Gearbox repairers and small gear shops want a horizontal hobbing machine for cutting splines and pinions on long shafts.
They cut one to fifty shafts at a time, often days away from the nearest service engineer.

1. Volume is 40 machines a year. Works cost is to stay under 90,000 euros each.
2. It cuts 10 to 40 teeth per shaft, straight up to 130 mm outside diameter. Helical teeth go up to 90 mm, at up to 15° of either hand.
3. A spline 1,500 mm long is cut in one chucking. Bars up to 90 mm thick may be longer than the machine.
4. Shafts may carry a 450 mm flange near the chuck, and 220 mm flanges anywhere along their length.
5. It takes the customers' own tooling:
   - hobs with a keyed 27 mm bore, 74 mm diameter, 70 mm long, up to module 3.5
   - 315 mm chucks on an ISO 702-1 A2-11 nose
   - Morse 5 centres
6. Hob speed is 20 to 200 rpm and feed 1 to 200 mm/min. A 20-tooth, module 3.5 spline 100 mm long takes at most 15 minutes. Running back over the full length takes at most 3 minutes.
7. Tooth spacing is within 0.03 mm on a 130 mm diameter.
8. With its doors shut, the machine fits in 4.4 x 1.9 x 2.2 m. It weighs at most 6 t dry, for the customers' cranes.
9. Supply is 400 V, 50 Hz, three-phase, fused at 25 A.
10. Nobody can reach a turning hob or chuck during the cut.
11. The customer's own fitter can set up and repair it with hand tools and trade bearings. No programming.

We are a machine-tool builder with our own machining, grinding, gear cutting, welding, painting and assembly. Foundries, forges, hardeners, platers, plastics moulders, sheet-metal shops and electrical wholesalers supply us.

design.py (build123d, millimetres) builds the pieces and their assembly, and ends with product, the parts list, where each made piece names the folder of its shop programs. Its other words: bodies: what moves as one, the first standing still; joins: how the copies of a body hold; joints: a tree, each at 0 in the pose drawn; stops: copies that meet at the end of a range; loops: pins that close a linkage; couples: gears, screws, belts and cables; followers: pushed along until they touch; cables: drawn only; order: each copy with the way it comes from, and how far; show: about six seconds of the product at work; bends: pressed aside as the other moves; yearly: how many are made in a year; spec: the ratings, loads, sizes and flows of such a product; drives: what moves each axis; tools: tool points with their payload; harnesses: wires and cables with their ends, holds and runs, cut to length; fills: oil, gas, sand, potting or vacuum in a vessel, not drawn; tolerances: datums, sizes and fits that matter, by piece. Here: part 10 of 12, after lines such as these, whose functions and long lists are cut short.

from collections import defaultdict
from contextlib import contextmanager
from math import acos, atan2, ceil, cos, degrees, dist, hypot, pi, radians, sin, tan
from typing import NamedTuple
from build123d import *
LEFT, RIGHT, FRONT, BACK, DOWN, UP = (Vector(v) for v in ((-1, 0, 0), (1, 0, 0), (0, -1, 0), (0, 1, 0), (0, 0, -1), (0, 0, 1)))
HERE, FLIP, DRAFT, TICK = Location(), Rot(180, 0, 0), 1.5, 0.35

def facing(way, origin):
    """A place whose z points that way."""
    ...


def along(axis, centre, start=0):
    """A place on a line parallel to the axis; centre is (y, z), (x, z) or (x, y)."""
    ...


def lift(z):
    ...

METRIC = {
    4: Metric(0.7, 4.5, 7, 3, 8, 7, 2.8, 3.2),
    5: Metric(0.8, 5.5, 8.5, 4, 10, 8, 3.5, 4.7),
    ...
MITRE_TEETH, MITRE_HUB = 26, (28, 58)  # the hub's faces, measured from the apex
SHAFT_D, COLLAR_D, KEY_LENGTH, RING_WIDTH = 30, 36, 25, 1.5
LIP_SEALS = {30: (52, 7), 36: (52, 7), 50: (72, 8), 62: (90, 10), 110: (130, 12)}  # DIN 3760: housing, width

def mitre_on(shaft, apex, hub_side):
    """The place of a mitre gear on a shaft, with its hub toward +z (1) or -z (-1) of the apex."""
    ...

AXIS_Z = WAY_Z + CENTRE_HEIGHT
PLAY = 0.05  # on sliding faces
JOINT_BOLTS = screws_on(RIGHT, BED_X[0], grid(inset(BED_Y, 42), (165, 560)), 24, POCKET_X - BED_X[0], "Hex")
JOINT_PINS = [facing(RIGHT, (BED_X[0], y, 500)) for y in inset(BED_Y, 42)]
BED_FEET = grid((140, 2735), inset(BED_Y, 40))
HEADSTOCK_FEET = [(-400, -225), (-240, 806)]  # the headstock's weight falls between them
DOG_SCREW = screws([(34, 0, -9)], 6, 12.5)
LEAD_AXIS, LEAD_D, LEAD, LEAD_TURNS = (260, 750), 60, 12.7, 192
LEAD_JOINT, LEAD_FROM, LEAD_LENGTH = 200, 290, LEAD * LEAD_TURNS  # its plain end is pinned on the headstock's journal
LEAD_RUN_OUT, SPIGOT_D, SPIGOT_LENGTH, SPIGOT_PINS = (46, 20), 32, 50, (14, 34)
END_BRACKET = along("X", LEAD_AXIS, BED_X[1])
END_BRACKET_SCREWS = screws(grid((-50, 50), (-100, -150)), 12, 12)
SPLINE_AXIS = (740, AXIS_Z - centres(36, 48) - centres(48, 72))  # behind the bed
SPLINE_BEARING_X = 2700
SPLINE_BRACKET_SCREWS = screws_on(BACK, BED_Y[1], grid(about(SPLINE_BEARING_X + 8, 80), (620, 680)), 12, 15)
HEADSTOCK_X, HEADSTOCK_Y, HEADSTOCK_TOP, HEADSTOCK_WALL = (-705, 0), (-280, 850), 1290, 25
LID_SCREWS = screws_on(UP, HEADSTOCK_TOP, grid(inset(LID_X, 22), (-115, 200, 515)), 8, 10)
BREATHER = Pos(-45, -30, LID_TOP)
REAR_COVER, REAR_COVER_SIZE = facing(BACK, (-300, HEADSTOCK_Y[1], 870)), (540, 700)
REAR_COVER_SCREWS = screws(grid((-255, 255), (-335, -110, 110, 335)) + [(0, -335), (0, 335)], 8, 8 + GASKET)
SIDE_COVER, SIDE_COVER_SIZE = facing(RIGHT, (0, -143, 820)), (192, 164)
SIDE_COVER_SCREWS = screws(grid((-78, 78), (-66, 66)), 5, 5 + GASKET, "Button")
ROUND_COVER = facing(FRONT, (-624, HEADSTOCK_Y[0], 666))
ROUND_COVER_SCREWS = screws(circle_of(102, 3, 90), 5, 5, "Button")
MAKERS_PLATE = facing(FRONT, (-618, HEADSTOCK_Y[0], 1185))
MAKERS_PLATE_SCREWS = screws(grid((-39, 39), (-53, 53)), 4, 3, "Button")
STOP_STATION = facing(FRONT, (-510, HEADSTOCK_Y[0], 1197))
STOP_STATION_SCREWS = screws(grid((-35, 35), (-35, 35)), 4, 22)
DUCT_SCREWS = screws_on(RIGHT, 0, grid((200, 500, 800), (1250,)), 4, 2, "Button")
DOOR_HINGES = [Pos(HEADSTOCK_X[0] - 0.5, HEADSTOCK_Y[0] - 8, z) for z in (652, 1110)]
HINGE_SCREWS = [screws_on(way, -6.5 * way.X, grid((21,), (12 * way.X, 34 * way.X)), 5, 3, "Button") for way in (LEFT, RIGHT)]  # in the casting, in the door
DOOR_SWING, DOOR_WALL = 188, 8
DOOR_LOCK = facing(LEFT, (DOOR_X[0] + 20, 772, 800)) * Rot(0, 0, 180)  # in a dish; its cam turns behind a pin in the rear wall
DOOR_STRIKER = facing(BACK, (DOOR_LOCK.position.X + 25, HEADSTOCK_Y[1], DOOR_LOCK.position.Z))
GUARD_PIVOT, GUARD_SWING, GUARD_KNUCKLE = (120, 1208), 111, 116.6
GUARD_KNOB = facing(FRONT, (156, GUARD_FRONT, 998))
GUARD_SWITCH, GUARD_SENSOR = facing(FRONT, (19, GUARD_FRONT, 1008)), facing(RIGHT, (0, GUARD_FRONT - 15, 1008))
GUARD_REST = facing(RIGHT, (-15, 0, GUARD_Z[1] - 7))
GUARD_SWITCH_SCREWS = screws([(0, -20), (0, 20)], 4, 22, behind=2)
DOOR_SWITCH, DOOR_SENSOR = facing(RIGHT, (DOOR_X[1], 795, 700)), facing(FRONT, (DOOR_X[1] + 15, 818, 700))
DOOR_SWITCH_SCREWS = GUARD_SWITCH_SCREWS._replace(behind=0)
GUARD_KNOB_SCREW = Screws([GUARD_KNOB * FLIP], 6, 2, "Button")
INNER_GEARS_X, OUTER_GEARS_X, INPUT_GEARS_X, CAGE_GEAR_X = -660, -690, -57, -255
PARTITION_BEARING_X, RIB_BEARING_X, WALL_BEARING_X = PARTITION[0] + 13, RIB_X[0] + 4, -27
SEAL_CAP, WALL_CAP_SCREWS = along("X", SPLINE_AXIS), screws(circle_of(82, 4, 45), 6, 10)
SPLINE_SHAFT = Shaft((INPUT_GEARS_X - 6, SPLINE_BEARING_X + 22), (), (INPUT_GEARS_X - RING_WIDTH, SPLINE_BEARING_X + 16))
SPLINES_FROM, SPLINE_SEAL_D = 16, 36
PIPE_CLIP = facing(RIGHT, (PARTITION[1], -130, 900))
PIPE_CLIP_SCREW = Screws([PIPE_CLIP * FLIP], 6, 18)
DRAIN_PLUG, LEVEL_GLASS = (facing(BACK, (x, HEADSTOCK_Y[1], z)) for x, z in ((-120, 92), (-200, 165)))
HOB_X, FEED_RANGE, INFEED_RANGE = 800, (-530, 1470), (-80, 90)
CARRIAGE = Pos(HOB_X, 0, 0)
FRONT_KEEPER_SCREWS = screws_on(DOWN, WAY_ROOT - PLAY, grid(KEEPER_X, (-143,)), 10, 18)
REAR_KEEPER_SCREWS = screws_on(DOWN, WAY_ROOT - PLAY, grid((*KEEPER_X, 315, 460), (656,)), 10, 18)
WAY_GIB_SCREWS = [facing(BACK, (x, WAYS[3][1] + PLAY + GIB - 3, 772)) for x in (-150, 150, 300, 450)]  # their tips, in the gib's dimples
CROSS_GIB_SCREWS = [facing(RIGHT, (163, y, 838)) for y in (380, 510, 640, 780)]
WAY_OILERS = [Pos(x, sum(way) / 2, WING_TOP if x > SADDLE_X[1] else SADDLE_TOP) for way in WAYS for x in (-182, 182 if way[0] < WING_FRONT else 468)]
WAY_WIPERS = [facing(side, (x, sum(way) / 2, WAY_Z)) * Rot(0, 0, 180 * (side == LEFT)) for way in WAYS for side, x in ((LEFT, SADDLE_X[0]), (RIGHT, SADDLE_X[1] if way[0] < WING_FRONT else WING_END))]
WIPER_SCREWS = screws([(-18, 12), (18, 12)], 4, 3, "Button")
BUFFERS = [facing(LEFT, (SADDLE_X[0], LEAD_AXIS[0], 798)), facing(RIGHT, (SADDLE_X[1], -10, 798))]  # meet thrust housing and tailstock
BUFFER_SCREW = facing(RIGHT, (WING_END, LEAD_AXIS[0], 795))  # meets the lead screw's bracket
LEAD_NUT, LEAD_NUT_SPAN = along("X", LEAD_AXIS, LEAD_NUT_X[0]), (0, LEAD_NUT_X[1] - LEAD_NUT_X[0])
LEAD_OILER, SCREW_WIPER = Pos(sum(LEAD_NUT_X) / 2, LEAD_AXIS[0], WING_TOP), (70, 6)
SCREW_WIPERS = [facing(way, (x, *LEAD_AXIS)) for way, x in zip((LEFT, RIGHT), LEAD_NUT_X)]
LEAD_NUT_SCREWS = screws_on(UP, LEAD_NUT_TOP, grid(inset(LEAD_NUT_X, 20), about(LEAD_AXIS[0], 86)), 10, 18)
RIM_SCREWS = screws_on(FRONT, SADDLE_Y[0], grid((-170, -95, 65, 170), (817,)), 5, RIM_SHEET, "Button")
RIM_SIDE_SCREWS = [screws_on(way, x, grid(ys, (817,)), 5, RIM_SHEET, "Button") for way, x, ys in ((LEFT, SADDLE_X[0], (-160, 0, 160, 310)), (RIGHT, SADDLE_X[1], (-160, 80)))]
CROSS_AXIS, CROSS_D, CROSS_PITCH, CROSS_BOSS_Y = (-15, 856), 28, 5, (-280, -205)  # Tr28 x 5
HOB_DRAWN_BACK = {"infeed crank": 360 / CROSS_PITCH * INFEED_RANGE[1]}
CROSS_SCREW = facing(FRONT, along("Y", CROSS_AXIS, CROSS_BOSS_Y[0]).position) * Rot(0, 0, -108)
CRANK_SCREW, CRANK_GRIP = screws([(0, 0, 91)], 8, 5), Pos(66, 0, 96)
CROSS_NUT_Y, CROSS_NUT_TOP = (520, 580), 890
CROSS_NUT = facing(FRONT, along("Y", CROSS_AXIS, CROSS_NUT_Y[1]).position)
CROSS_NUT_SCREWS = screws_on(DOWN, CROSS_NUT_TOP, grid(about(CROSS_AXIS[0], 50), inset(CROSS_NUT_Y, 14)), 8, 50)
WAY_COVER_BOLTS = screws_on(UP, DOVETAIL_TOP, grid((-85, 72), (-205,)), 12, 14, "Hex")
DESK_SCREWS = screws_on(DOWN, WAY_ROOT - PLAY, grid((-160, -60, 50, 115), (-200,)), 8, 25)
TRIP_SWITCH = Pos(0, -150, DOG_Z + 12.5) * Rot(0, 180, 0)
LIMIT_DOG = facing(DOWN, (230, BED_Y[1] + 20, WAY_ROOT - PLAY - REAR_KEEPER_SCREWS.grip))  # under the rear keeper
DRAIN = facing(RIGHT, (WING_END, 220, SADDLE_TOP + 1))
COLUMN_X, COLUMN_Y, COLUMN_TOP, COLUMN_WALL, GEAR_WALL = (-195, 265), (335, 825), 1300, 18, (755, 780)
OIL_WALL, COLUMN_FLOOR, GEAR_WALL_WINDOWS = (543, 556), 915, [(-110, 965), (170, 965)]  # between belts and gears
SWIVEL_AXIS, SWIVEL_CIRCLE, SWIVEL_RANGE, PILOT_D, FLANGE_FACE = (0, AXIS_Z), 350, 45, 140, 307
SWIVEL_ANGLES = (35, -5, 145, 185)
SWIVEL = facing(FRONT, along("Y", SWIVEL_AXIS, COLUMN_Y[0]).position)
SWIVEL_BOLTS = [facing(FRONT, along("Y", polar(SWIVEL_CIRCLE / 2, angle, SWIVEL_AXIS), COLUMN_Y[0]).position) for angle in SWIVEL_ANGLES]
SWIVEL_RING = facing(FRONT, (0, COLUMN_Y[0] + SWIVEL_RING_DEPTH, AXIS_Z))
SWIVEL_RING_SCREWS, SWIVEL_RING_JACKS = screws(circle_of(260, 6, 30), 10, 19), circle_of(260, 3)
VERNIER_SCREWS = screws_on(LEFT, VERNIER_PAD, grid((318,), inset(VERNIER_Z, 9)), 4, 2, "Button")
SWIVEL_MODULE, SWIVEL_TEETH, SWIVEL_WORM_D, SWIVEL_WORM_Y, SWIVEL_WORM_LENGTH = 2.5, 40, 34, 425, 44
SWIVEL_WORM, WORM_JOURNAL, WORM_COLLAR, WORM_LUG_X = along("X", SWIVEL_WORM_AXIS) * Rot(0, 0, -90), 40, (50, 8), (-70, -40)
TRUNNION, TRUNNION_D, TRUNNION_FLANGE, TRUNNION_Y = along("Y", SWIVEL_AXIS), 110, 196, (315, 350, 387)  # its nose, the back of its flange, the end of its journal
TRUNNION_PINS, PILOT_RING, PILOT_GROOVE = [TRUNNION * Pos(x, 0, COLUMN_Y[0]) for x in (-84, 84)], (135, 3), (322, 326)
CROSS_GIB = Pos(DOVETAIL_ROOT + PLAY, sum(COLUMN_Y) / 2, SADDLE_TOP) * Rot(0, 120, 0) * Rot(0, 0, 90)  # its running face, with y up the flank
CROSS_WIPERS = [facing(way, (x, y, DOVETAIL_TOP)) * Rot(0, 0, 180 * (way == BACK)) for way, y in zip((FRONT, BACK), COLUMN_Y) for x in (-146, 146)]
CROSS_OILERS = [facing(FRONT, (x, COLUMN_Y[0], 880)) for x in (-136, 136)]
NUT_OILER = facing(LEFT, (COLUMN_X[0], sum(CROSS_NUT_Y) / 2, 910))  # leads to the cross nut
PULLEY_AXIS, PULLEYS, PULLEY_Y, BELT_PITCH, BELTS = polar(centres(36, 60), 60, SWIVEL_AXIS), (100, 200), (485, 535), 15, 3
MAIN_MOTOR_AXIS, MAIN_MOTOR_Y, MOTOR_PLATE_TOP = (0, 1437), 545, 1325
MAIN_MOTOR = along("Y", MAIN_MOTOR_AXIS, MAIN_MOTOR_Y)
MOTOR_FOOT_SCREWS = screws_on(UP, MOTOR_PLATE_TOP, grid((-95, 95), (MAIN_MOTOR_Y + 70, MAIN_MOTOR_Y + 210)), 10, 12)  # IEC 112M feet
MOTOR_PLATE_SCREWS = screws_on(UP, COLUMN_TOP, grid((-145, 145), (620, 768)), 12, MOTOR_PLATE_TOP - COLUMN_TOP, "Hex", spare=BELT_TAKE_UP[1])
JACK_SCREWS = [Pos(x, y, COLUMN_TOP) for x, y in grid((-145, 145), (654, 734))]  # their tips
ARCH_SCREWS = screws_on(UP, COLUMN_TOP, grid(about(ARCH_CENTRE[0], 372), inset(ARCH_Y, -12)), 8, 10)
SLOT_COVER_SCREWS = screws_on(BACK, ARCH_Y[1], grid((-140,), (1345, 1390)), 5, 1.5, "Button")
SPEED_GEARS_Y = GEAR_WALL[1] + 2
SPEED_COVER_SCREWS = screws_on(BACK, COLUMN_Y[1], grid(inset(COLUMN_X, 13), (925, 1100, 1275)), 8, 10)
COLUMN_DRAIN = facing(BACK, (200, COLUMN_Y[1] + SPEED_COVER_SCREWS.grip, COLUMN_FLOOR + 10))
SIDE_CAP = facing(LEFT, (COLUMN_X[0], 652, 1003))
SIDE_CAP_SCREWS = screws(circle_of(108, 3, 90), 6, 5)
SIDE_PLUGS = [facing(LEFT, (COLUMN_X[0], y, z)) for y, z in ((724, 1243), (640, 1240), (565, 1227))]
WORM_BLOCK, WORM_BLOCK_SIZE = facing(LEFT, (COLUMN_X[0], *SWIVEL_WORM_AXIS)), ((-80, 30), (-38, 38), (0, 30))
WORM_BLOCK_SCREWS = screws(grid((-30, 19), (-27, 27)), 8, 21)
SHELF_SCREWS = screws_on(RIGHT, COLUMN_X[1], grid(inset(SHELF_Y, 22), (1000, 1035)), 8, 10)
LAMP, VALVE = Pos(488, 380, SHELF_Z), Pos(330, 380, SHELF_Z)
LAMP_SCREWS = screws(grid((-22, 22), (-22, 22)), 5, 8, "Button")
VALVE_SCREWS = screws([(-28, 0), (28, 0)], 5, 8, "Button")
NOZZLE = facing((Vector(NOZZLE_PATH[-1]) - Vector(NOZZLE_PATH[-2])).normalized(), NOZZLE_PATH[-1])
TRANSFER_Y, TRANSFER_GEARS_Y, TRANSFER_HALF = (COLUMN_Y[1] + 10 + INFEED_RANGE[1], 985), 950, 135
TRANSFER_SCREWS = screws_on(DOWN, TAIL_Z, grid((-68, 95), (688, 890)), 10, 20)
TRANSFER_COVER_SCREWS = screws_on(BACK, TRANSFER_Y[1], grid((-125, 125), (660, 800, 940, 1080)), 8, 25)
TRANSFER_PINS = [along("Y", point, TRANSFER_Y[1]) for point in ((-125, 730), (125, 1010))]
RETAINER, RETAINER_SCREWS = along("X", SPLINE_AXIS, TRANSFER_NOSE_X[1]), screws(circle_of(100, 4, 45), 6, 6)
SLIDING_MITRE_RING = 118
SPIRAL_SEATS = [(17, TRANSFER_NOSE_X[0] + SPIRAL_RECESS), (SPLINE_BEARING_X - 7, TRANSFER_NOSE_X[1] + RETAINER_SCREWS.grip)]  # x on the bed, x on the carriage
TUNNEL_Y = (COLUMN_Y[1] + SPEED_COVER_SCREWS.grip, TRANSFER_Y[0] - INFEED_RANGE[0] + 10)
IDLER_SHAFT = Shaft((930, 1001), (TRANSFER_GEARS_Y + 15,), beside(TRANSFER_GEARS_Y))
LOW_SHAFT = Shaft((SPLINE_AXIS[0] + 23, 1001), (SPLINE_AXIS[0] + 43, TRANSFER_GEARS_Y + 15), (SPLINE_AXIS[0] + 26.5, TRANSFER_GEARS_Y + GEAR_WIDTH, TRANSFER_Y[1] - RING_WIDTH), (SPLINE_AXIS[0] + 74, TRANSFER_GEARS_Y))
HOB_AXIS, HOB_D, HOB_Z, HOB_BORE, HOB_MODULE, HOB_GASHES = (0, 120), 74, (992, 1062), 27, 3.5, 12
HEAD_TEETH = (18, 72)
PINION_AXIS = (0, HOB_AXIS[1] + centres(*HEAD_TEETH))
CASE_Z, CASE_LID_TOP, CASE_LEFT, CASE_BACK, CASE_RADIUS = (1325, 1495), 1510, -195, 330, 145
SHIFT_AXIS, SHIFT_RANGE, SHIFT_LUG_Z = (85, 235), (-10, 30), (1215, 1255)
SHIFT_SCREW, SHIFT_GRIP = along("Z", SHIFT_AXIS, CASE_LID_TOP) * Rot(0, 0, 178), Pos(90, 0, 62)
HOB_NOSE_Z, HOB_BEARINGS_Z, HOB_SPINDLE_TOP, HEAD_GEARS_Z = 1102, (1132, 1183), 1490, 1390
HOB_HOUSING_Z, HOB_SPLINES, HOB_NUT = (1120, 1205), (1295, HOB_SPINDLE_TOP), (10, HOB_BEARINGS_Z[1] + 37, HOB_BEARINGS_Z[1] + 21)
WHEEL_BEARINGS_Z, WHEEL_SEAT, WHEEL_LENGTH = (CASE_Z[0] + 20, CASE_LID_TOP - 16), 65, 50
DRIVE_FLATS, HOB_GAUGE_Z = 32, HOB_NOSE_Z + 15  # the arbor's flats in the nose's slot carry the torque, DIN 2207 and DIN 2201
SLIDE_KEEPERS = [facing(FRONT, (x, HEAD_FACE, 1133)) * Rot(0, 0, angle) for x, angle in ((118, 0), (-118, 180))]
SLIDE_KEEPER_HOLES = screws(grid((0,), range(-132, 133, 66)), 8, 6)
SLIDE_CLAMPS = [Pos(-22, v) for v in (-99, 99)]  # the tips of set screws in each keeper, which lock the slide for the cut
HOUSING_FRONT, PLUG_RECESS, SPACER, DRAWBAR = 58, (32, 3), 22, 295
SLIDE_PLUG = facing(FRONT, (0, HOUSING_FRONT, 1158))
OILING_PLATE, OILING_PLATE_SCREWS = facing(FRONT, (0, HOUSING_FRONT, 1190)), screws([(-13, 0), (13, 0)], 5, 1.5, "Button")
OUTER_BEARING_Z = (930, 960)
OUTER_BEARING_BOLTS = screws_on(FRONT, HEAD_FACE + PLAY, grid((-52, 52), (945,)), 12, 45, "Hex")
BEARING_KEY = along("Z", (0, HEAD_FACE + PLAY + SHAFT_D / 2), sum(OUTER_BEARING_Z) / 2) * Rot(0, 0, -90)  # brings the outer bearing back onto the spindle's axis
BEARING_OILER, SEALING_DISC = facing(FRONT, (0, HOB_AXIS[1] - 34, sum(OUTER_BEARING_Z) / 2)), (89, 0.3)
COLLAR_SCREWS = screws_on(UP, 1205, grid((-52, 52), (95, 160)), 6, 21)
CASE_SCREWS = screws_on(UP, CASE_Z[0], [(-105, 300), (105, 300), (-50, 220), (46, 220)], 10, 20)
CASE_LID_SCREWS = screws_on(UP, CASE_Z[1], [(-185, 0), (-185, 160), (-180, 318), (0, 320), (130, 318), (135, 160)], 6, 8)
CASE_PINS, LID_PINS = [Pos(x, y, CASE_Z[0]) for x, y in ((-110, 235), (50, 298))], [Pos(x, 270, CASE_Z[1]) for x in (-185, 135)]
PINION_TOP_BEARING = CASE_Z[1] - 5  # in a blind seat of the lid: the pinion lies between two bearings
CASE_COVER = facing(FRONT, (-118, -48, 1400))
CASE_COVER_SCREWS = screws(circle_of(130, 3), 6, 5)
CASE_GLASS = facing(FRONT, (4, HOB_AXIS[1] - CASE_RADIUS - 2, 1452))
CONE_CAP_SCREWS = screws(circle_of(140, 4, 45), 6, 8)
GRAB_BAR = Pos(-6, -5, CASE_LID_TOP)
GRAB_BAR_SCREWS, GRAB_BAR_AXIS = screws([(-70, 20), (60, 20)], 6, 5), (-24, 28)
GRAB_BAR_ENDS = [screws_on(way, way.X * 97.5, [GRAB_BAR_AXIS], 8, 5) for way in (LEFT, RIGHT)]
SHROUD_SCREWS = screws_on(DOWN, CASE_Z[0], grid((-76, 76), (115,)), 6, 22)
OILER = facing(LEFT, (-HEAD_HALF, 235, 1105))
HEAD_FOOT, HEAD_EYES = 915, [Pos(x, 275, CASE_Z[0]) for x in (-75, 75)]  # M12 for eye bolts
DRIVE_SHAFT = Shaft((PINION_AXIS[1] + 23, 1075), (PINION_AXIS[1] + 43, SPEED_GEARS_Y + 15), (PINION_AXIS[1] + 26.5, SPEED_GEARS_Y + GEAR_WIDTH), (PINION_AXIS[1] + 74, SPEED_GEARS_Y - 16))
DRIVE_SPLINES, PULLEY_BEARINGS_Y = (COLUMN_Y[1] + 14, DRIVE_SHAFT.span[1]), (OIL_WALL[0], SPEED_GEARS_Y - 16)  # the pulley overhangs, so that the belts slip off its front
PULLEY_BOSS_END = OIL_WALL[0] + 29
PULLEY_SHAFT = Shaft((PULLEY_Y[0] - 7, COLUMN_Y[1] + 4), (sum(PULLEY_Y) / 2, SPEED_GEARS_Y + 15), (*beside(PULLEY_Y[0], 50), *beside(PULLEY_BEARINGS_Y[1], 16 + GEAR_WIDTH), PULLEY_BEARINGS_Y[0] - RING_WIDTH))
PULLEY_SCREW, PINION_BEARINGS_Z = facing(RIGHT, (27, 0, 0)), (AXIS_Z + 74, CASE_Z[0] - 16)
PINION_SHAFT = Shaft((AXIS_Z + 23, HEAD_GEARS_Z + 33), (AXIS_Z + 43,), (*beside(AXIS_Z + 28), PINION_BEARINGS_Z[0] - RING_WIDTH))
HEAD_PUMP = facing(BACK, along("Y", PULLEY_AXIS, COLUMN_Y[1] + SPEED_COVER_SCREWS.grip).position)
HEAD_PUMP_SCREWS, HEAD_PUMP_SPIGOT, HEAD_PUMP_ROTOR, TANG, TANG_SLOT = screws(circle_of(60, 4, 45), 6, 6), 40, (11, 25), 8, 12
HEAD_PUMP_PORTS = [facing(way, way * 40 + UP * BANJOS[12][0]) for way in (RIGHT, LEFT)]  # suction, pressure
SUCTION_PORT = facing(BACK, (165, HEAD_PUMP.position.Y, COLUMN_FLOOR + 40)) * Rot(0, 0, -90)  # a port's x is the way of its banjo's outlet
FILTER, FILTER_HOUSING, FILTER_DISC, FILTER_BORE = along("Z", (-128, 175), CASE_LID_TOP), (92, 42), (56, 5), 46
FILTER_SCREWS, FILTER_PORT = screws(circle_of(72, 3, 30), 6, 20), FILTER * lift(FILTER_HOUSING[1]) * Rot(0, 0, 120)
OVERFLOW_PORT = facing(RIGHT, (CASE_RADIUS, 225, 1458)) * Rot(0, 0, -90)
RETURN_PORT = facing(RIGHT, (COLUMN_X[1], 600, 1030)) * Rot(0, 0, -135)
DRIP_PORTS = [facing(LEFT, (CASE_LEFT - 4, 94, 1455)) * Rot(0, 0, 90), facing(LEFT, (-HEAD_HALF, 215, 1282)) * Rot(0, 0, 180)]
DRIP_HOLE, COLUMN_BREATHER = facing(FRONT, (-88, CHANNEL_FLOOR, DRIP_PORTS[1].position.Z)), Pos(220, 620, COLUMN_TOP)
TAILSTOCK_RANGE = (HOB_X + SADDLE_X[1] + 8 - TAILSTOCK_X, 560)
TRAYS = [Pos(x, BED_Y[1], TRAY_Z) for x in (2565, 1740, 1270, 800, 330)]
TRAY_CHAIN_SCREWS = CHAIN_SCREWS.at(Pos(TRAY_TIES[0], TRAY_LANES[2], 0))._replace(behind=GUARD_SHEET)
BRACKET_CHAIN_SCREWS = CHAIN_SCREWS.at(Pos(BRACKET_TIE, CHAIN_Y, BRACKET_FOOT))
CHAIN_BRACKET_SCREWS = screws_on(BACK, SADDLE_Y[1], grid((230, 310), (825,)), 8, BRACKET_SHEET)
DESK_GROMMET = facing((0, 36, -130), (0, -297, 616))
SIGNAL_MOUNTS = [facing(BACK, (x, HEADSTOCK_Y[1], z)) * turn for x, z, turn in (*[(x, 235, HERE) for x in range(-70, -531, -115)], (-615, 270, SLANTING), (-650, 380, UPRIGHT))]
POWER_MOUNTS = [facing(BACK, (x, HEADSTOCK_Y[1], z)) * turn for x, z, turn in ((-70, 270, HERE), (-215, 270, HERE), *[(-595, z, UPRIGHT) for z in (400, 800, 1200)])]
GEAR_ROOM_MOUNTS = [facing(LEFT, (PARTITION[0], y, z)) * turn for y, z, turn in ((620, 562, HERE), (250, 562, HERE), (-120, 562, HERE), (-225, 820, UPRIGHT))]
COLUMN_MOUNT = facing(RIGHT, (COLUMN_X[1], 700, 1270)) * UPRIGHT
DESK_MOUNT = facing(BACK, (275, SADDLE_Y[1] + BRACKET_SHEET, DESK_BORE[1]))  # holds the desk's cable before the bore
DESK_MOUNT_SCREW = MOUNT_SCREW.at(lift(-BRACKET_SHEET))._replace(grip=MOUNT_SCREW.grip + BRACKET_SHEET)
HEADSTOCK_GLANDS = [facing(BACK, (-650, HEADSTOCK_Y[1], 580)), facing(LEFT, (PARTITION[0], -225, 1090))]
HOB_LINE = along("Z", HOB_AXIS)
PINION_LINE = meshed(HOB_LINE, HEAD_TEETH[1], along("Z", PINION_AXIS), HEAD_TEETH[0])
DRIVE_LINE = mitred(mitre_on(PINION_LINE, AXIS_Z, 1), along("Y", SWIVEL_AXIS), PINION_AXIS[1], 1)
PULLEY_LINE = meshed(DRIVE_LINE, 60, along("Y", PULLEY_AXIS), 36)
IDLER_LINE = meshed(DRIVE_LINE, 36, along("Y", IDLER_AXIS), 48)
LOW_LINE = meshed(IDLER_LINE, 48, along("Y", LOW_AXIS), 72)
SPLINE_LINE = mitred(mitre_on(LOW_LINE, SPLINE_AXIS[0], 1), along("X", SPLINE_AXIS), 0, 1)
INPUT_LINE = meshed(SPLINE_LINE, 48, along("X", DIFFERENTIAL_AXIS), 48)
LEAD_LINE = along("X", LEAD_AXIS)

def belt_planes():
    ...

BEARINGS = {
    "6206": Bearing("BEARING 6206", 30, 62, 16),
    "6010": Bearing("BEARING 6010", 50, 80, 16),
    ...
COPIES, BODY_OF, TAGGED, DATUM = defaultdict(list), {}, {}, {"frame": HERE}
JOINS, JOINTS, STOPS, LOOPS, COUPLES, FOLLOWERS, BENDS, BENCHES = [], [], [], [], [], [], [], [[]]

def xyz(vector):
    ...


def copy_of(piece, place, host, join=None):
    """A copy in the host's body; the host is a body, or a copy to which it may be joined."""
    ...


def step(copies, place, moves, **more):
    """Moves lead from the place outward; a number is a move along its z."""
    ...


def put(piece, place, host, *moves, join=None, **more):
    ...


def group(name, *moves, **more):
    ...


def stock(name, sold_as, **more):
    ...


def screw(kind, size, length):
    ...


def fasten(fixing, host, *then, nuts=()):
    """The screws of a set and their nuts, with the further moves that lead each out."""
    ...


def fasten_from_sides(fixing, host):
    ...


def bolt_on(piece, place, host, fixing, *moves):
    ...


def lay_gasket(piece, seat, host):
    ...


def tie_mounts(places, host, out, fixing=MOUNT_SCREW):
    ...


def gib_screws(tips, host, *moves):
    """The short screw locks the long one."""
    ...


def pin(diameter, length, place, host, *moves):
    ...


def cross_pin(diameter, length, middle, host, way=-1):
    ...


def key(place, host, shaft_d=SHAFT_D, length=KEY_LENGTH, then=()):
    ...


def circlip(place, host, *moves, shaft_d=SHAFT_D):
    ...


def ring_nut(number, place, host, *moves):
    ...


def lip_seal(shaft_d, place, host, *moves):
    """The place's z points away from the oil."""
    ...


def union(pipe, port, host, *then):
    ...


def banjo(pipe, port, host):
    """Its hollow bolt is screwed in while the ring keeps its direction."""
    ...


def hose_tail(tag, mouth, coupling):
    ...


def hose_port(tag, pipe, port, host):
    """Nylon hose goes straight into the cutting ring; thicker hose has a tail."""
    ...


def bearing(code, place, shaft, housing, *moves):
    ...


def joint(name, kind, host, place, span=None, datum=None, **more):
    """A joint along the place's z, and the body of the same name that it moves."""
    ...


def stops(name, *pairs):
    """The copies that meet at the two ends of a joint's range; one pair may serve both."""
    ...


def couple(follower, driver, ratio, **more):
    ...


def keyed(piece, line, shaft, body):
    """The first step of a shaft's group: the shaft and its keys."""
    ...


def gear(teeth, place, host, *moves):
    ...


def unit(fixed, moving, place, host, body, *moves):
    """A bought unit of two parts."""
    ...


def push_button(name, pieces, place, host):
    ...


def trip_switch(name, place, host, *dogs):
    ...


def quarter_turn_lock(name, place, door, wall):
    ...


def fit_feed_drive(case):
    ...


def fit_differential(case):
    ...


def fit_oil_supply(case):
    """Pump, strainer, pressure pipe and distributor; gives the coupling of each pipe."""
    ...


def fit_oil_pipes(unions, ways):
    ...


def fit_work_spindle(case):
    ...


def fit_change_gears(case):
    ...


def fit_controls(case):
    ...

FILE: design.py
def fit_headstock():
    with group("headstock", UP * 800):
        case = put("Headstock", HERE, "frame")
        fit_feed_drive(case)
        fit_differential(case)
        unions = fit_oil_supply(case)
        clip = put("Pipe clip", PIPE_CLIP, case, 100, FRONT * 200)
        fasten(PIPE_CLIP_SCREW, case)
        fit_oil_pipes(unions, {
            "Window pipe": (DOWN * 60, RIGHT * 70, FRONT * 560),
            "Feed gear pipe": (DOWN * 15, RIGHT * 130, UP * 500),
            "Feed worm pipe": (RIGHT * 15, UP * 130, FRONT * 130, UP * 420),
            "Differential pipe": (RIGHT * 15, UP * 22, FRONT * 200, UP * 320),
            "Range gear pipe": (RIGHT * 15, UP * 450),
            "Input gear pipe": (RIGHT * 15, UP * 60, FRONT * 230, LEFT * 32, UP * 320),
        })
        JOINS.append(["Window pipe-1", clip, "clamp"])
        fit_work_spindle(case)
        fit_oil_pipes(unions, {
            "Index worm pipe": (RIGHT * 15, UP * 200),
            "Rear bearing pipe": (FRONT * 15, RIGHT * 30, UP * 200),
            "Front bearing pipe": (RIGHT * 15, UP * 15, LEFT * 18, UP * 200),
            "Mitre pipe": (BACK * 15, UP * 45, FRONT * 90, RIGHT * 30, UP * 160),
        })
        tie_mounts(SIGNAL_MOUNTS + POWER_MOUNTS, case, 20)
        tie_mounts(GEAR_ROOM_MOUNTS, case, 120)
        for place in HEADSTOCK_GLANDS:
            put("Reducing gland", place, case, 130)
        put("Grommet", STOP_STATION, case, 20, join="press")
        fit_change_gears(case)
        lay_gasket("Side gasket", SIDE_COVER, case)
        bolt_on("Side cover", SIDE_COVER, case, SIDE_COVER_SCREWS, 20)
        for place, nut, way_out in ((GUARD_SENSOR, -HEADSTOCK_WALL, (70, FRONT * 100)), (DOOR_SENSOR, -32, (20,))):
            put("Guard sensor", place, case, 50)
            put("Sensor nut", place * lift(nut) * FLIP * Rot(0, 0, 30), case, *way_out)
    fasten_from_sides(JOINT_BOLTS, case)
    for place in JOINT_PINS:
        JOINS.append([pin(16, 80, place * lift(-40), case, 82, (FRONT if place.position.Y < 0 else BACK) * 100), "Bed-1", "press"])
    JOINS.extend([case if k >= len(BED_FEET) else "Bed-1", f"Levelling wedge-{k + 1}", "rests"] for k in range(len(BED_FEET + HEADSTOCK_FEET)))
    fit_controls(case)


def close_headstock():
    case = "Headstock-1"
    lay_gasket("Lid gasket", lift(HEADSTOCK_TOP), case)
    lay_gasket("Rear gasket", REAR_COVER, case)
    put("Oil plug", DRAIN_PLUG, case, 30)
    put("Sight glass", LEVEL_GLASS, case, 30)
    bolt_on("Headstock lid", HERE, case, LID_SCREWS, UP * 40)
    put("Breather", BREATHER, case, 20)
    for piece, place, fixing in (("Rear cover", REAR_COVER, REAR_COVER_SCREWS), ("Round cover", ROUND_COVER, ROUND_COVER_SCREWS), ("Name plate", MAKERS_PLATE, MAKERS_PLATE_SCREWS), ("Stop station", STOP_STATION, STOP_STATION_SCREWS)):
        bolt_on(piece, place, case, fixing, 20)
    push_button("headstock stop", ("Stop collar", "Stop mushroom"), STOP_STATION * lift(75), case)
    bolt_on("Cable duct", HERE, case, DUCT_SCREWS, RIGHT * 20)
    for place in DOOR_HINGES:
        bolt_on("Hinge pin leaf", place, case, HINGE_SCREWS[0], LEFT * 20)
    pin(10, 45, DOOR_STRIKER * lift(-45), case, 50)
    with group("change gear door", UP * 32, LEFT * 60):
        door = put("Change gear door", HERE, joint("change gear door", "hinge", case, DOOR_HINGES[0], (0, DOOR_SWING), lifts_off=True, after={"door lock": 90}))
        quarter_turn_lock("door lock", DOOR_LOCK, door, DOOR_WALL)
        for place in DOOR_HINGES:
            bolt_on("Hinge socket leaf", place, door, HINGE_SCREWS[1], RIGHT * 20)
        bolt_on("Guard actuator", DOOR_SWITCH, door, DOOR_SWITCH_SCREWS, 20)
    rest, pivot = pin(10, 45, GUARD_REST, case, 20), along("X", GUARD_PIVOT)
    joint("chuck guard", "hinge", case, pivot * FLIP, (0, GUARD_SWING), holds_by=["Friction washer-1", "Guard knuckle-1"])
    with group("chuck guard", RIGHT * 350):
        guard = put("Chuck guard", HERE, "chuck guard")
        put("Guard knuckle", pivot, guard, DOWN * 20, join="weld")
        bolt_on("Guard actuator", GUARD_SWITCH, guard, GUARD_SWITCH_SCREWS, 20)
        put("Guard knob", GUARD_KNOB, guard, 20)
        fasten(GUARD_KNOB_SCREW, guard)
    put("Friction washer", pivot * lift(GUARD_KNUCKLE - 0.25), case, 100)
    put("Guard pivot", pivot, case, 150)
    stops("chuck guard", (guard, rest), (guard, "Cable duct-1"))


def fit_lead_screw():
    joint("feed", "slide", "frame", along("X", LEAD_AXIS, HOB_X), FEED_RANGE, CARRIAGE, after={**HOB_DRAWN_BACK, "tailstock": TAILSTOCK_RANGE[1]})
    threaded = put("Lead screw", LEAD_LINE * lift(LEAD_FROM), "Lead screw journal-1", 60, UP * 100, join="press")
    for z in SPIGOT_PINS:
        cross_pin(10, 45, LEAD_LINE * lift(LEAD_JOINT + z) * Rot(0, 0, 90), threaded)
    with group("lead nut", RIGHT * 133 * LEAD, RIGHT * 300, UP * 100, lead=-LEAD, at=xyz(LEAD_LINE.position)):
        nut = put("Lead nut", LEAD_NUT, "feed")
        for place in SCREW_WIPERS:
            put("Screw wiper", place, nut, 10, join="press")
    couple(threaded, nut, 360 / LEAD, left=True)
    bracket = bolt_on("Lead screw bracket", END_BRACKET, "frame", END_BRACKET_SCREWS, 30)
    bearing("6206", END_BRACKET, threaded, bracket, 40)
    put("End cap", END_BRACKET * lift(25), bracket, 20, join="press")


# ---- Carriage
def fit_saddle():
    saddle = put("Saddle", HERE, "feed")
    joint("infeed crank", "hinge", saddle, CROSS_SCREW, [360 / CROSS_PITCH * end for end in INFEED_RANGE])
    with group("cross screw", BACK * 180, UP * 60):
        spindle = put("Cross screw", CROSS_SCREW, "infeed crank")
        bearing("51104", CROSS_SCREW * lift(CROSS_BOSS_Y[0] - CROSS_BOSS_Y[1] + 9) * FLIP, spindle, saddle, -180)
    bearing("51104", CROSS_SCREW * lift(-9), spindle, saddle, 110)
    bolt_on("Drip rim", HERE, saddle, RIM_SCREWS, FRONT * 600)
    for fixing in RIM_SIDE_SCREWS:
        fasten(fixing, saddle)
    for place in (*WAY_OILERS, LEAD_OILER):
        put("Ball oiler", place, saddle, 20, join="press")
    for place in BUFFERS:
        put("Buffer", place, saddle, 20)
    with group("buffer screw", RIGHT * 30):
        put("Buffer screw", BUFFER_SCREW, saddle)
        put(stock("Nut M8", "ISO4032 M8"), BUFFER_SCREW, saddle, -30)
    put("Infeed dial", CROSS_SCREW, spindle, 100)
    key(CROSS_SCREW * lift(78), spindle, 20, 20)
    put("Infeed crank", CROSS_SCREW, spindle, 40)
    put("Keeper washer", CROSS_SCREW * lift(92), spindle, 10)
    fasten(CRANK_SCREW.at(CROSS_SCREW), spindle)
    put("Crank grip", CROSS_SCREW * CRANK_GRIP, spindle, 20)
    bolt_on("Cross way cover", HERE, saddle, WAY_COVER_BOLTS, UP * 60)


def fit_head_pump(cover):
    with group("head pump", BACK * 30):
        pump = copy_of("Head pump", HEAD_PUMP, cover)
        step([pump, copy_of("Head pump shaft", PULLEY_LINE * lift(HEAD_PUMP.position.Y), "pulley shaft")], HEAD_PUMP, ())
        inlet, outlet = (union(12, HEAD_PUMP * port, pump) for port in HEAD_PUMP_PORTS)
        hose_tail("head pump", HEAD_PUMP * HEAD_PUMP_PORTS[1], outlet)
        pipe, foot = put("Head suction pipe", HERE, inlet, RIGHT * 20, join="crimp"), banjo(12, SUCTION_PORT, cover)
        step([foot], HERE, (DOWN * 20,))
        JOINS.append([pipe, foot, "crimp"])
    fasten(HEAD_PUMP_SCREWS.at(HEAD_PUMP), cover)


def fit_swivel_drive(column):
    joint("swivel", "hinge", column, SWIVEL, (-SWIVEL_RANGE, SWIVEL_RANGE), holds_by=["Head body-1", "Swivel ring-1"])
    with group("trunnion", FRONT * 200):
        trunnion = put("Swivel trunnion", TRUNNION, "swivel")
        put(stock("Pilot O-ring", "ORING {}x{}".format(*PILOT_RING)), TRUNNION * lift(sum(PILOT_GROOVE) / 2), trunnion, -20)
        for place in TRUNNION_PINS:
            pin(10, 45, place * lift(-31), trunnion, -20)
    joint("swivel worm", "hinge", column, SWIVEL_WORM, (-SWIVEL_RANGE * SWIVEL_TEETH, SWIVEL_RANGE * SWIVEL_TEETH))
    lead = pi * SWIVEL_MODULE
    put("Swivel worm", SWIVEL_WORM, "swivel worm", -7 * lead, -180, lead=round(lead, 4), at=xyz((CARRIAGE * SWIVEL_WORM).position))
    bolt_on("Swivel worm block", WORM_BLOCK, column, WORM_BLOCK_SCREWS, 60)
    return trunnion


def fit_column():
    joint("infeed", "slide", "feed", along("Y", CROSS_AXIS, CROSS_NUT_Y[0]), INFEED_RANGE)
    with group("column", BACK * 640):
        column = put("Column", HERE, "infeed")
        nut = put("Cross nut", CROSS_NUT, column, DOWN * 80)
        fasten(CROSS_NUT_SCREWS, column)
        for place in (*CROSS_OILERS, NUT_OILER):
            put("Ball oiler", place, column, 20, join="press")
    put("Cross gib", CROSS_GIB, column, BACK * 600)
    gib_screws(CROSS_GIB_SCREWS, column, 110, UP * 500)
    for place in CROSS_WIPERS:
        bolt_on("Way wiper", place, column, WIPER_SCREWS, UP * 3, 10)
    couple(nut, "Cross screw-1", CROSS_PITCH / 360)

    for name, place in (("drive shaft", DRIVE_LINE), ("pulley shaft", PULLEY_LINE)):
        joint(name, "hinge", column, place * lift(PULLEY_Y[0]))
    joint("main motor", "hinge", column, MAIN_MOTOR)
    middle = sum(PULLEY_Y) / 2
    with group("pulley shaft", BACK * 360):
        shaft = put("Pulley shaft", PULLEY_LINE, "pulley shaft")
        lip_seal(SHAFT_D, PULLEY_LINE * lift(PULLEY_BOSS_END - 2) * FLIP, column, 140)
        circlip(PULLEY_LINE * lift(PULLEY_SHAFT.rings[2]), shaft, 60)
        bearing("6206", PULLEY_LINE * lift(PULLEY_BEARINGS_Y[1]), shaft, column, 60)
        key(PULLEY_LINE * lift(PULLEY_SHAFT.keys[1]), shaft)
        driver = gear(36, PULLEY_LINE * lift(SPEED_GEARS_Y), shaft, 50)
        circlip(PULLEY_LINE * lift(PULLEY_SHAFT.rings[3]), shaft, 20)
    bearing("6206", PULLEY_LINE * lift(PULLEY_BEARINGS_Y[0]), shaft, column, -90, UP * 170)
    for y in (PULLEY_SHAFT.rings[4], PULLEY_SHAFT.rings[1]):
        circlip(PULLEY_LINE * lift(y), shaft, -70, UP * 160)
    key(PULLEY_LINE * lift(middle), shaft, then=(UP * 160,))
    large = put("Driven pulley", PULLEY_LINE * lift(middle), shaft, -59, UP * 250)
    circlip(PULLEY_LINE * lift(PULLEY_SHAFT.rings[0]), shaft, -20, UP * 160)
    lip_seal(COLLAR_D, DRIVE_LINE * lift(OIL_WALL[1] - 2) * FLIP, column, -290)
    with group("drive shaft", BACK * 560):
        shaft = put("Drive shaft", DRIVE_LINE, "drive shaft")
        bearing("6206", DRIVE_LINE * lift(DRIVE_SHAFT.collar[1]), shaft, column, 320)
        key(DRIVE_LINE * lift(DRIVE_SHAFT.keys[1]), shaft)
        driven = gear(60, DRIVE_LINE * lift(SPEED_GEARS_Y), shaft, 310)
        circlip(DRIVE_LINE * lift(DRIVE_SHAFT.rings[1]), shaft, 280)
    trunnion = fit_swivel_drive(column)
    lip_seal(COLLAR_D, DRIVE_LINE * lift(DRIVE_SHAFT.collar[0] + 2), trunnion, -70)
    bearing("6206", DRIVE_LINE * lift(DRIVE_SHAFT.collar[0] - 16), shaft, trunnion, -60)
    key(DRIVE_LINE * lift(DRIVE_SHAFT.keys[0]), shaft)
    mitre = put("Mitre gear", mitre_on(DRIVE_LINE, PINION_AXIS[1], 1), shaft, -50)
    circlip(DRIVE_LINE * lift(DRIVE_SHAFT.rings[0]), shaft, -20)
    with group("speed gear cover", BACK * 270):
        cover = put("Speed gear cover", HERE, column)
        halves = [put("Shaft tunnel", place, cover, BACK * 200, join="weld") for place in (HERE, Pos(0, sum(TUNNEL_Y)) * Rot(0, 0, 180))]
        JOINS.append([*halves, "weld"])
    fasten(SPEED_COVER_SCREWS, column)
    lip_seal(SHAFT_D, DRIVE_LINE * lift(COLUMN_Y[1] + 2), cover, 260)
    put("Oil plug", COLUMN_DRAIN, cover, 20)
    fit_head_pump(cover)
    hose_port("return", 12, RETURN_PORT, column)
    put("Breather", COLUMN_BREATHER, column, 20)
    with group("motor plate", UP * 30):
        plate = put("Motor plate", HERE, column)
        step([copy_of(screw("Hex", 12, 40), place * lift(40), plate) for place in JACK_SCREWS], HERE, (30,))
    fasten(MOTOR_PLATE_SCREWS, column)
    unit("Main motor", "Main motor shaft", MAIN_MOTOR, column, "main motor", UP * 50)
    fasten(MOTOR_FOOT_SCREWS, column)
    small = put("Motor pulley", along("Y", MAIN_MOTOR_AXIS, middle), "main motor", -70)
    put(screw("Set", 8, 10), along("Y", MAIN_MOTOR_AXIS, middle) * PULLEY_SCREW, small, 40)
    belts = [put("V-belt", Pos(0, middle + y, 0), column, in_place="wound") for y in belt_planes()]  # endless: slipped over the pulleys with the motor plate lowered
    bolt_on("Belt guard", HERE, column, ARCH_SCREWS, UP * 260)
    put("Slot cover", HERE, column, UP * 12, LEFT * 300)
    fasten(SLOT_COVER_SCREWS, column, LEFT * 200)
    couple(driver, driven, -60 / 36)
    COUPLES.append({"follows": "main motor", "drive": "pulley shaft", "between": [small, large], "belt": belts[0]})

    bolt_on("Column cap", SIDE_CAP, column, SIDE_CAP_SCREWS, 30)
    put("Sight glass", SIDE_CAP * lift(22), column, 20)
    for place in SIDE_PLUGS:
        put("Oil plug", place, column, 20)
    stops("infeed", (nut, "Cross way cover-1"), (cover, "Transfer box-1"))
    return mitre

def fit_transfer_box():
    with group("transfer box", BACK * 260):
        box = put("Transfer box", HERE, "feed")
        cover = copy_of("Transfer cover", HERE, box)
        for name, line in (("transfer pinion", DRIVE_LINE), ("idler", IDLER_LINE), ("transfer shaft", LOW_LINE)):
            joint(name, "hinge", box, line * lift(TRANSFER_GEARS_Y))
        sliding = put("Sliding mitre gear", SPLINE_LINE, joint("sliding mitre", "hinge", box, SPLINE_LINE), -76, UP * 130)
        bearing("6010", SPLINE_LINE * lift(MITRE_HUB[1]), sliding, box, 80)
        put("Bearing spacer", SPLINE_LINE * lift(MITRE_HUB[1] + 16), sliding, 60)
        bearing("6010", SPLINE_LINE * lift(102), sliding, box, 40)
        circlip(SPLINE_LINE * lift(SLIDING_MITRE_RING), sliding, 20, shaft_d=50)
        bolt_on("Bearing retainer", RETAINER, box, RETAINER_SCREWS, 20)
        mitre = put("Mitre gear", mitre_on(LOW_LINE, SPLINE_AXIS[0], 1), "transfer shaft", LEFT * 11.5, UP * 130)
        with group("transfer shaft", BACK * 240):
            shaft = put("Transfer shaft", LOW_LINE, mitre)
            bearing("6206", LOW_LINE * lift(LOW_SHAFT.collar[0] - 16), shaft, box, -60)
            for y in LOW_SHAFT.keys:
                key(LOW_LINE * lift(y), shaft)
            wheel = gear(72, LOW_LINE * lift(TRANSFER_GEARS_Y), shaft, 60)
            for y in LOW_SHAFT.rings[1:]:
                circlip(LOW_LINE * lift(y), shaft, 30)
            bearing("6206", LOW_LINE * lift(TRANSFER_Y[1]), shaft, cover, 30)
        circlip(LOW_LINE * lift(LOW_SHAFT.rings[0]), shaft, -10, UP * 100)
        with group("idler", BACK * 70):
            stub = keyed("Idler shaft", IDLER_LINE, IDLER_SHAFT, "idler")
            idler = gear(48, IDLER_LINE * lift(TRANSFER_GEARS_Y), stub, 60)
            for y, out in zip(IDLER_SHAFT.rings, (-30, 30)):
                circlip(IDLER_LINE * lift(y), stub, out)
            bearing("6206", IDLER_LINE * lift(IDLER_SHAFT.span[0]), stub, box, -30)
            bearing("6206", IDLER_LINE * lift(TRANSFER_Y[1]), stub, cover, 30)
        with group("transfer pinion", BACK * 70):
            pinion = put("Transfer pinion", DRIVE_LINE, "transfer pinion")
            bearing("6010", DRIVE_LINE * lift(IDLER_SHAFT.span[0]), pinion, box, -30)
            bearing("6010", DRIVE_LINE * lift(TRANSFER_Y[1]), pinion, cover, 30)
        for place in TRANSFER_PINS:
            pin(6, 28, place * lift(-16), box, 20)
        step([cover], HERE, (BACK * 30,))  # warmed to 80 C, it slips over the three outer rings by hand
        fasten(TRANSFER_COVER_SCREWS, box)
        put("Shaft sheath", along("Y", SWIVEL_AXIS, TRANSFER_Y[1] + TRANSFER_COVER_SCREWS.grip), cover, 20, join="press")
    couple(pinion, "Drive shaft-1", 1)
    couple(idler, pinion, -36 / 48)
    couple(wheel, idler, -48 / 72)
    couple(sliding, mitre, -1)


def fit_hob_head(driver):
    with group("swivel ring", FRONT * 100):
        put("Swivel ring", SWIVEL_RING, "infeed")
        for place, angle in zip(SWIVEL_BOLTS, SWIVEL_ANGLES):
            turn = {"at": xyz((CARRIAGE * SWIVEL).position), "axis": xyz(FRONT), "angle": -90 - angle if angle < 90 else 270 - angle}
            put("T-bolt", place * Rot(0, 0, angle), "swivel", DOWN * 40, turn=turn)
    fasten(SWIVEL_RING_SCREWS.at(SWIVEL_RING), "infeed", 80)
    with group("hob head", FRONT * 80):
        head = put("Head body", HERE, "swivel")
        put("Oiler", OILER, head, 20)
        bolt_on("Swivel vernier", HERE, head, VERNIER_SCREWS, LEFT * 30)
        for place in CASE_PINS:
            pin(10, 45, place * lift(-25), head, 30)
        lip_seal(SHAFT_D, PINION_LINE * lift(PINION_BEARINGS_Z[1] - 2) * FLIP, head, -30)
        with group("head pinion", UP * 270):
            pinion = put("Pinion shaft", PINION_LINE, joint("head pinion", "hinge", head, PINION_LINE * lift(CASE_Z[0])))
            bearing("6206", PINION_LINE * lift(PINION_BEARINGS_Z[1]), pinion, head, -270)
        bearing("6206", PINION_LINE * lift(PINION_BEARINGS_Z[0]), pinion, head, -250)
        for z in PINION_SHAFT.rings[:0:-1]:
            circlip(PINION_LINE * lift(z), pinion, -230)
        key(PINION_LINE * lift(PINION_SHAFT.keys[0]), pinion, then=(-40, BACK * 110))
        mitre = put("Mitre gear", mitre_on(PINION_LINE, AXIS_Z, 1), pinion, -40, BACK * 130)
        circlip(PINION_LINE * lift(PINION_SHAFT.rings[0]), pinion, -10, BACK * 110)
        put("End cap", PINION_LINE * lift(HEAD_FOOT) * FLIP, head, 40, join="press")

        joint("hob shift", "slide", head, along("Z", SHIFT_AXIS, SHIFT_LUG_Z[0]), SHIFT_RANGE)
        with group("hob slide", FRONT * 90):
            slide = put("Hob slide", HERE, "hob shift")
            with group("hob spindle", DOWN * 580):
                spindle = put("Hob spindle", HOB_LINE, joint("hob", "hinge", slide, HOB_LINE * lift(HOB_NOSE_Z)))
                bearing("30210", HOB_LINE * lift(HOB_BEARINGS_Z[0] + BEARINGS["30210"].width) * FLIP, spindle, slide, -380)
            lip_seal(62, HOB_LINE * lift(HOB_HOUSING_Z[0] + LIP_SEALS[62][1]) * FLIP, slide, 220)
            bearing("30210", HOB_LINE * lift(HOB_BEARINGS_Z[1]), spindle, slide, 320)
            top = HOB_LINE * lift(HOB_BEARINGS_Z[1] + BEARINGS["30210"].width)
            put("Sealing disc", top, spindle, 300)
            ring_nut(10, top * lift(SEALING_DISC[1]), spindle, 300)
            bolt_on("Spindle collar", HERE, slide, COLLAR_SCREWS, UP * 300)
            put("Oil plug", SLIDE_PLUG * lift(-PLUG_RECESS[1]), slide, 20)
            bolt_on("Oiling plate", OILING_PLATE, slide, OILING_PLATE_SCREWS, 20)
            with group("arbor", DOWN * 305):
                arbor = put("Hob arbor", HOB_LINE * lift(HOB_GAUGE_Z), spindle)
                put("Arbor spacer", HOB_LINE * lift(HOB_Z[1]), arbor, -190)
                key(HOB_LINE * lift(sum(HOB_Z) / 2), arbor, HOB_BORE, 56)
                for piece, z in (("Hob", HOB_Z[0]), ("Arbor spacer", HOB_Z[0] - SPACER), ("Arbor journal", OUTER_BEARING_Z[0] - 2)):
                    put(piece, HOB_LINE * lift(z), arbor, -170)
            key(BEARING_KEY, slide, then=(DOWN * 60,))
            with group("outer bearing", DOWN * 70):
                bracket = put("Outer bearing", HERE, slide)
                put("Outer bearing bush", HOB_LINE * lift(OUTER_BEARING_Z[0]), bracket, 40, join="press")
                put("Ball oiler", BEARING_OILER, bracket, 20, join="press")
            fasten(OUTER_BEARING_BOLTS, slide)
            put(stock("Nut M24", "ISO4032 M24"), HOB_LINE * lift(OUTER_BEARING_Z[0] - 2) * FLIP, arbor, 20)
        for place in SLIDE_KEEPERS:
            bolt_on("Slide keeper", place, head, SLIDE_KEEPER_HOLES, 30)
            step([copy_of(screw("Set", 8, 10), place * tip * lift(10 - PLAY), head) for tip in SLIDE_CLAMPS], place, (20,))
        with group("gear case", UP * 220):
            case = put("Gear case", HERE, head)
            bolt_on("Spindle shroud", HERE, case, SHROUD_SCREWS, DOWN * 20)
            bolt_on("Gear case cover", CASE_COVER, case, CASE_COVER_SCREWS, 20)
            put("Head sight glass", CASE_GLASS, case, 20)
        fasten(CASE_SCREWS, head, UP * 130)
        lid = copy_of("Gear case lid", HERE, head)
        lip_seal(50, HOB_LINE * lift(CASE_Z[0] + 16) * FLIP, case, -170)
        with group("hob wheel", UP * 180):
            sleeve = put("Hob wheel sleeve", HOB_LINE, joint("hob wheel", "hinge", head, HOB_LINE * lift(HEAD_GEARS_Z)))
            key(HOB_LINE * lift(HEAD_GEARS_Z + WHEEL_LENGTH / 2), sleeve, WHEEL_SEAT, 45)
            wheel = put("Hob wheel", HOB_LINE * lift(HEAD_GEARS_Z), sleeve, 130)
            circlip(HOB_LINE * lift(HEAD_GEARS_Z + WHEEL_LENGTH), sleeve, 80, shaft_d=WHEEL_SEAT)
            for z, host, out in zip(WHEEL_BEARINGS_Z, (case, lid), (-40, 30)):
                bearing("6010", HOB_LINE * lift(z), sleeve, host, out)
        pitch = METRIC[16].pitch
        shift = put("Shift screw", SHIFT_SCREW, joint("shift crank", "hinge", head, SHIFT_SCREW * FLIP, [360 / pitch * end for end in SHIFT_RANGE]), 320)
        bearing("6206", PINION_LINE * lift(PINION_TOP_BEARING), pinion, lid, 20)
        for place in LID_PINS:
            pin(6, 28, place * lift(-16), case, 20)
        step([lid], HERE, (UP * 80,))
        fasten(CASE_LID_SCREWS, head)
        put("Filter disc", FILTER, head, 20)
        bolt_on("Filter housing", FILTER, head, FILTER_SCREWS, 20)
        for words in (("filter", 12, FILTER_PORT), ("overflow", 12, OVERFLOW_PORT), ("throttle", 6, DRIP_PORTS[0]), ("drip", 6, DRIP_PORTS[1])):
            hose_port(*words, head)
        put("Drawbar", HOB_LINE * lift(HOB_SPINDLE_TOP), spindle, 340)
        with group("drawbar cap", UP * 30):
            lip_seal(50, HOB_LINE * lift(CASE_LID_TOP + 1), put("Drawbar cap", HOB_LINE * lift(CASE_LID_TOP), head), -20)
        fasten(CONE_CAP_SCREWS.at(HOB_LINE * lift(CASE_LID_TOP)), head)
        put("Shift crank", SHIFT_SCREW, shift, 50)
        cross_pin(6, 28, SHIFT_SCREW * lift(18), shift, 1)
        put("Crank grip", SHIFT_SCREW * SHIFT_GRIP, shift, 20)
        bolt_on("Grab bar bracket", GRAB_BAR, head, GRAB_BAR_SCREWS, 30)
        put("Grab bar", GRAB_BAR, head, 40)
        for fixing in GRAB_BAR_ENDS:
            fasten(fixing.at(GRAB_BAR), head)
    step([copy_of(stock("Nut M12", "ISO4032 M12"), place * lift(COLUMN_Y[0] - FLANGE_FACE), head) for place in SWIVEL_BOLTS], SWIVEL, (30,))
    stops("hob shift", (slide, head))
    couple(slide, shift, pitch / 360)
    couple(sleeve, spindle, 1)
    couple(pinion, wheel, -HEAD_TEETH[1] / HEAD_TEETH[0])
    couple(driver, mitre, -1)
    couple("Swivel trunnion-1", "Swivel worm-1", 1 / SWIVEL_TEETH)


def fit_carriage():
    with group("carriage", UP * 300):
        fit_saddle()
        driver = fit_column()
        fit_transfer_box()
        fasten(TRANSFER_SCREWS, "feed", DOWN * 100)
        fit_hob_head(driver)
    saddle = "Saddle-1"
    fasten(LEAD_NUT_SCREWS, saddle)
    put("Way gib", HERE, saddle, RIGHT * 700)
    gib_screws(WAY_GIB_SCREWS, saddle, 40)
    for place in WAY_WIPERS:
        bolt_on("Way wiper", place, saddle, WIPER_SCREWS, UP * 3, 10)
    bolt_on("Front keeper", HERE, saddle, FRONT_KEEPER_SCREWS, DOWN * 20)
    with group("rear keeper", DOWN * 20, RIGHT * 750, BACK * 100):
        put("Rear keeper", HERE, saddle)
        bolt_on("Trip dog", LIMIT_DOG, saddle, DOG_SCREW, 20)
    fasten(REAR_KEEPER_SCREWS, saddle)
    with group("control desk", FRONT * 130):
        desk = put("Control desk", HERE, saddle)
        put("Grommet", DESK_GROMMET, desk, 20, join="press")
        trip_switch("trip plunger", TRIP_SWITCH, desk, "Trip dog-1", "Trip dog-2")
    fasten(DESK_SCREWS, desk)
    bolt_on("Lamp shelf", HERE, "infeed", SHELF_SCREWS, RIGHT * 30)
    bolt_on("Work lamp", LAMP, "infeed", LAMP_SCREWS, 20)
    stops("coolant valve", unit("Coolant valve", "Valve plug", VALVE, "infeed", joint("coolant valve", "hinge", "infeed", VALVE, (0, 90)), 20))
    fasten(VALVE_SCREWS.at(VALVE), "infeed")
    tie_mounts([COLUMN_MOUNT], "infeed", 20)
    bracket = bolt_on("Chain bracket", HERE, saddle, CHAIN_BRACKET_SCREWS, BACK * 30)
    tie_mounts([DESK_MOUNT], bracket, 10, DESK_MOUNT_SCREW)
    chain = put("Energy chain", HERE, "frame", UP * 22, BACK * 100)
    fasten(TRAY_CHAIN_SCREWS.at(TRAYS[2]), "frame")
    BENDS.extend([chain, copy] for copy in (bracket, *fasten(BRACKET_CHAIN_SCREWS, saddle)))
    put("Nozzle", NOZZLE, "infeed", 10, FRONT * 300)
    put("Drain hose", DRAIN, saddle, 100)

    BODY_OF["Spline shaft-1"] = joint("spline shaft", "hinge", "frame", SPLINE_LINE)
    bearing("6206", SPLINE_LINE * lift(WALL_BEARING_X), "Spline shaft-1", "Headstock-1", 40, BACK * 150)
    driver = put("Splined gear", SPLINE_LINE * lift(INPUT_GEARS_X), "spline shaft", (SPLINE_LINE.position - INPUT_LINE.position).normalized() * 10, DOWN * 50, LEFT * 60, BACK * 200)
    cap = put("Seal cap", SEAL_CAP, "Headstock-1", 20, BACK * 200)
    fasten(WALL_CAP_SCREWS.at(SEAL_CAP), cap, 20, BACK * 200)
    lip_seal(SPLINE_SEAL_D, SEAL_CAP * lift(2), cap, 30, BACK * 200)
    put("Spiral cover", facing(RIGHT, (SPIRAL_SEATS[0][0], *SPLINE_AXIS)), cap, 20, BACK * 200, join="press")
    shaft = put("Spline shaft", SPLINE_LINE, driver, 1010)
    circlip(SPLINE_LINE * lift(SPLINE_SHAFT.rings[0]), shaft, -20, BACK * 150)
    with group("spline shaft bracket", RIGHT * 320):
        bracket = put("Spline shaft bracket", HERE, "frame")
        put("Spiral cover", facing(LEFT, (SPIRAL_SEATS[1][0], *SPLINE_AXIS)), bracket, 120, join="press")
    fasten(SPLINE_BRACKET_SCREWS, "frame", BACK * 250)
    bearing("6206", SPLINE_LINE * lift(SPLINE_BEARING_X), shaft, bracket, 40)
    circlip(SPLINE_LINE * lift(SPLINE_SHAFT.rings[1]), shaft, 20)
    couple(shaft, "Sliding mitre gear-1", 1)
    couple("Gear 48-1", driver, -1)
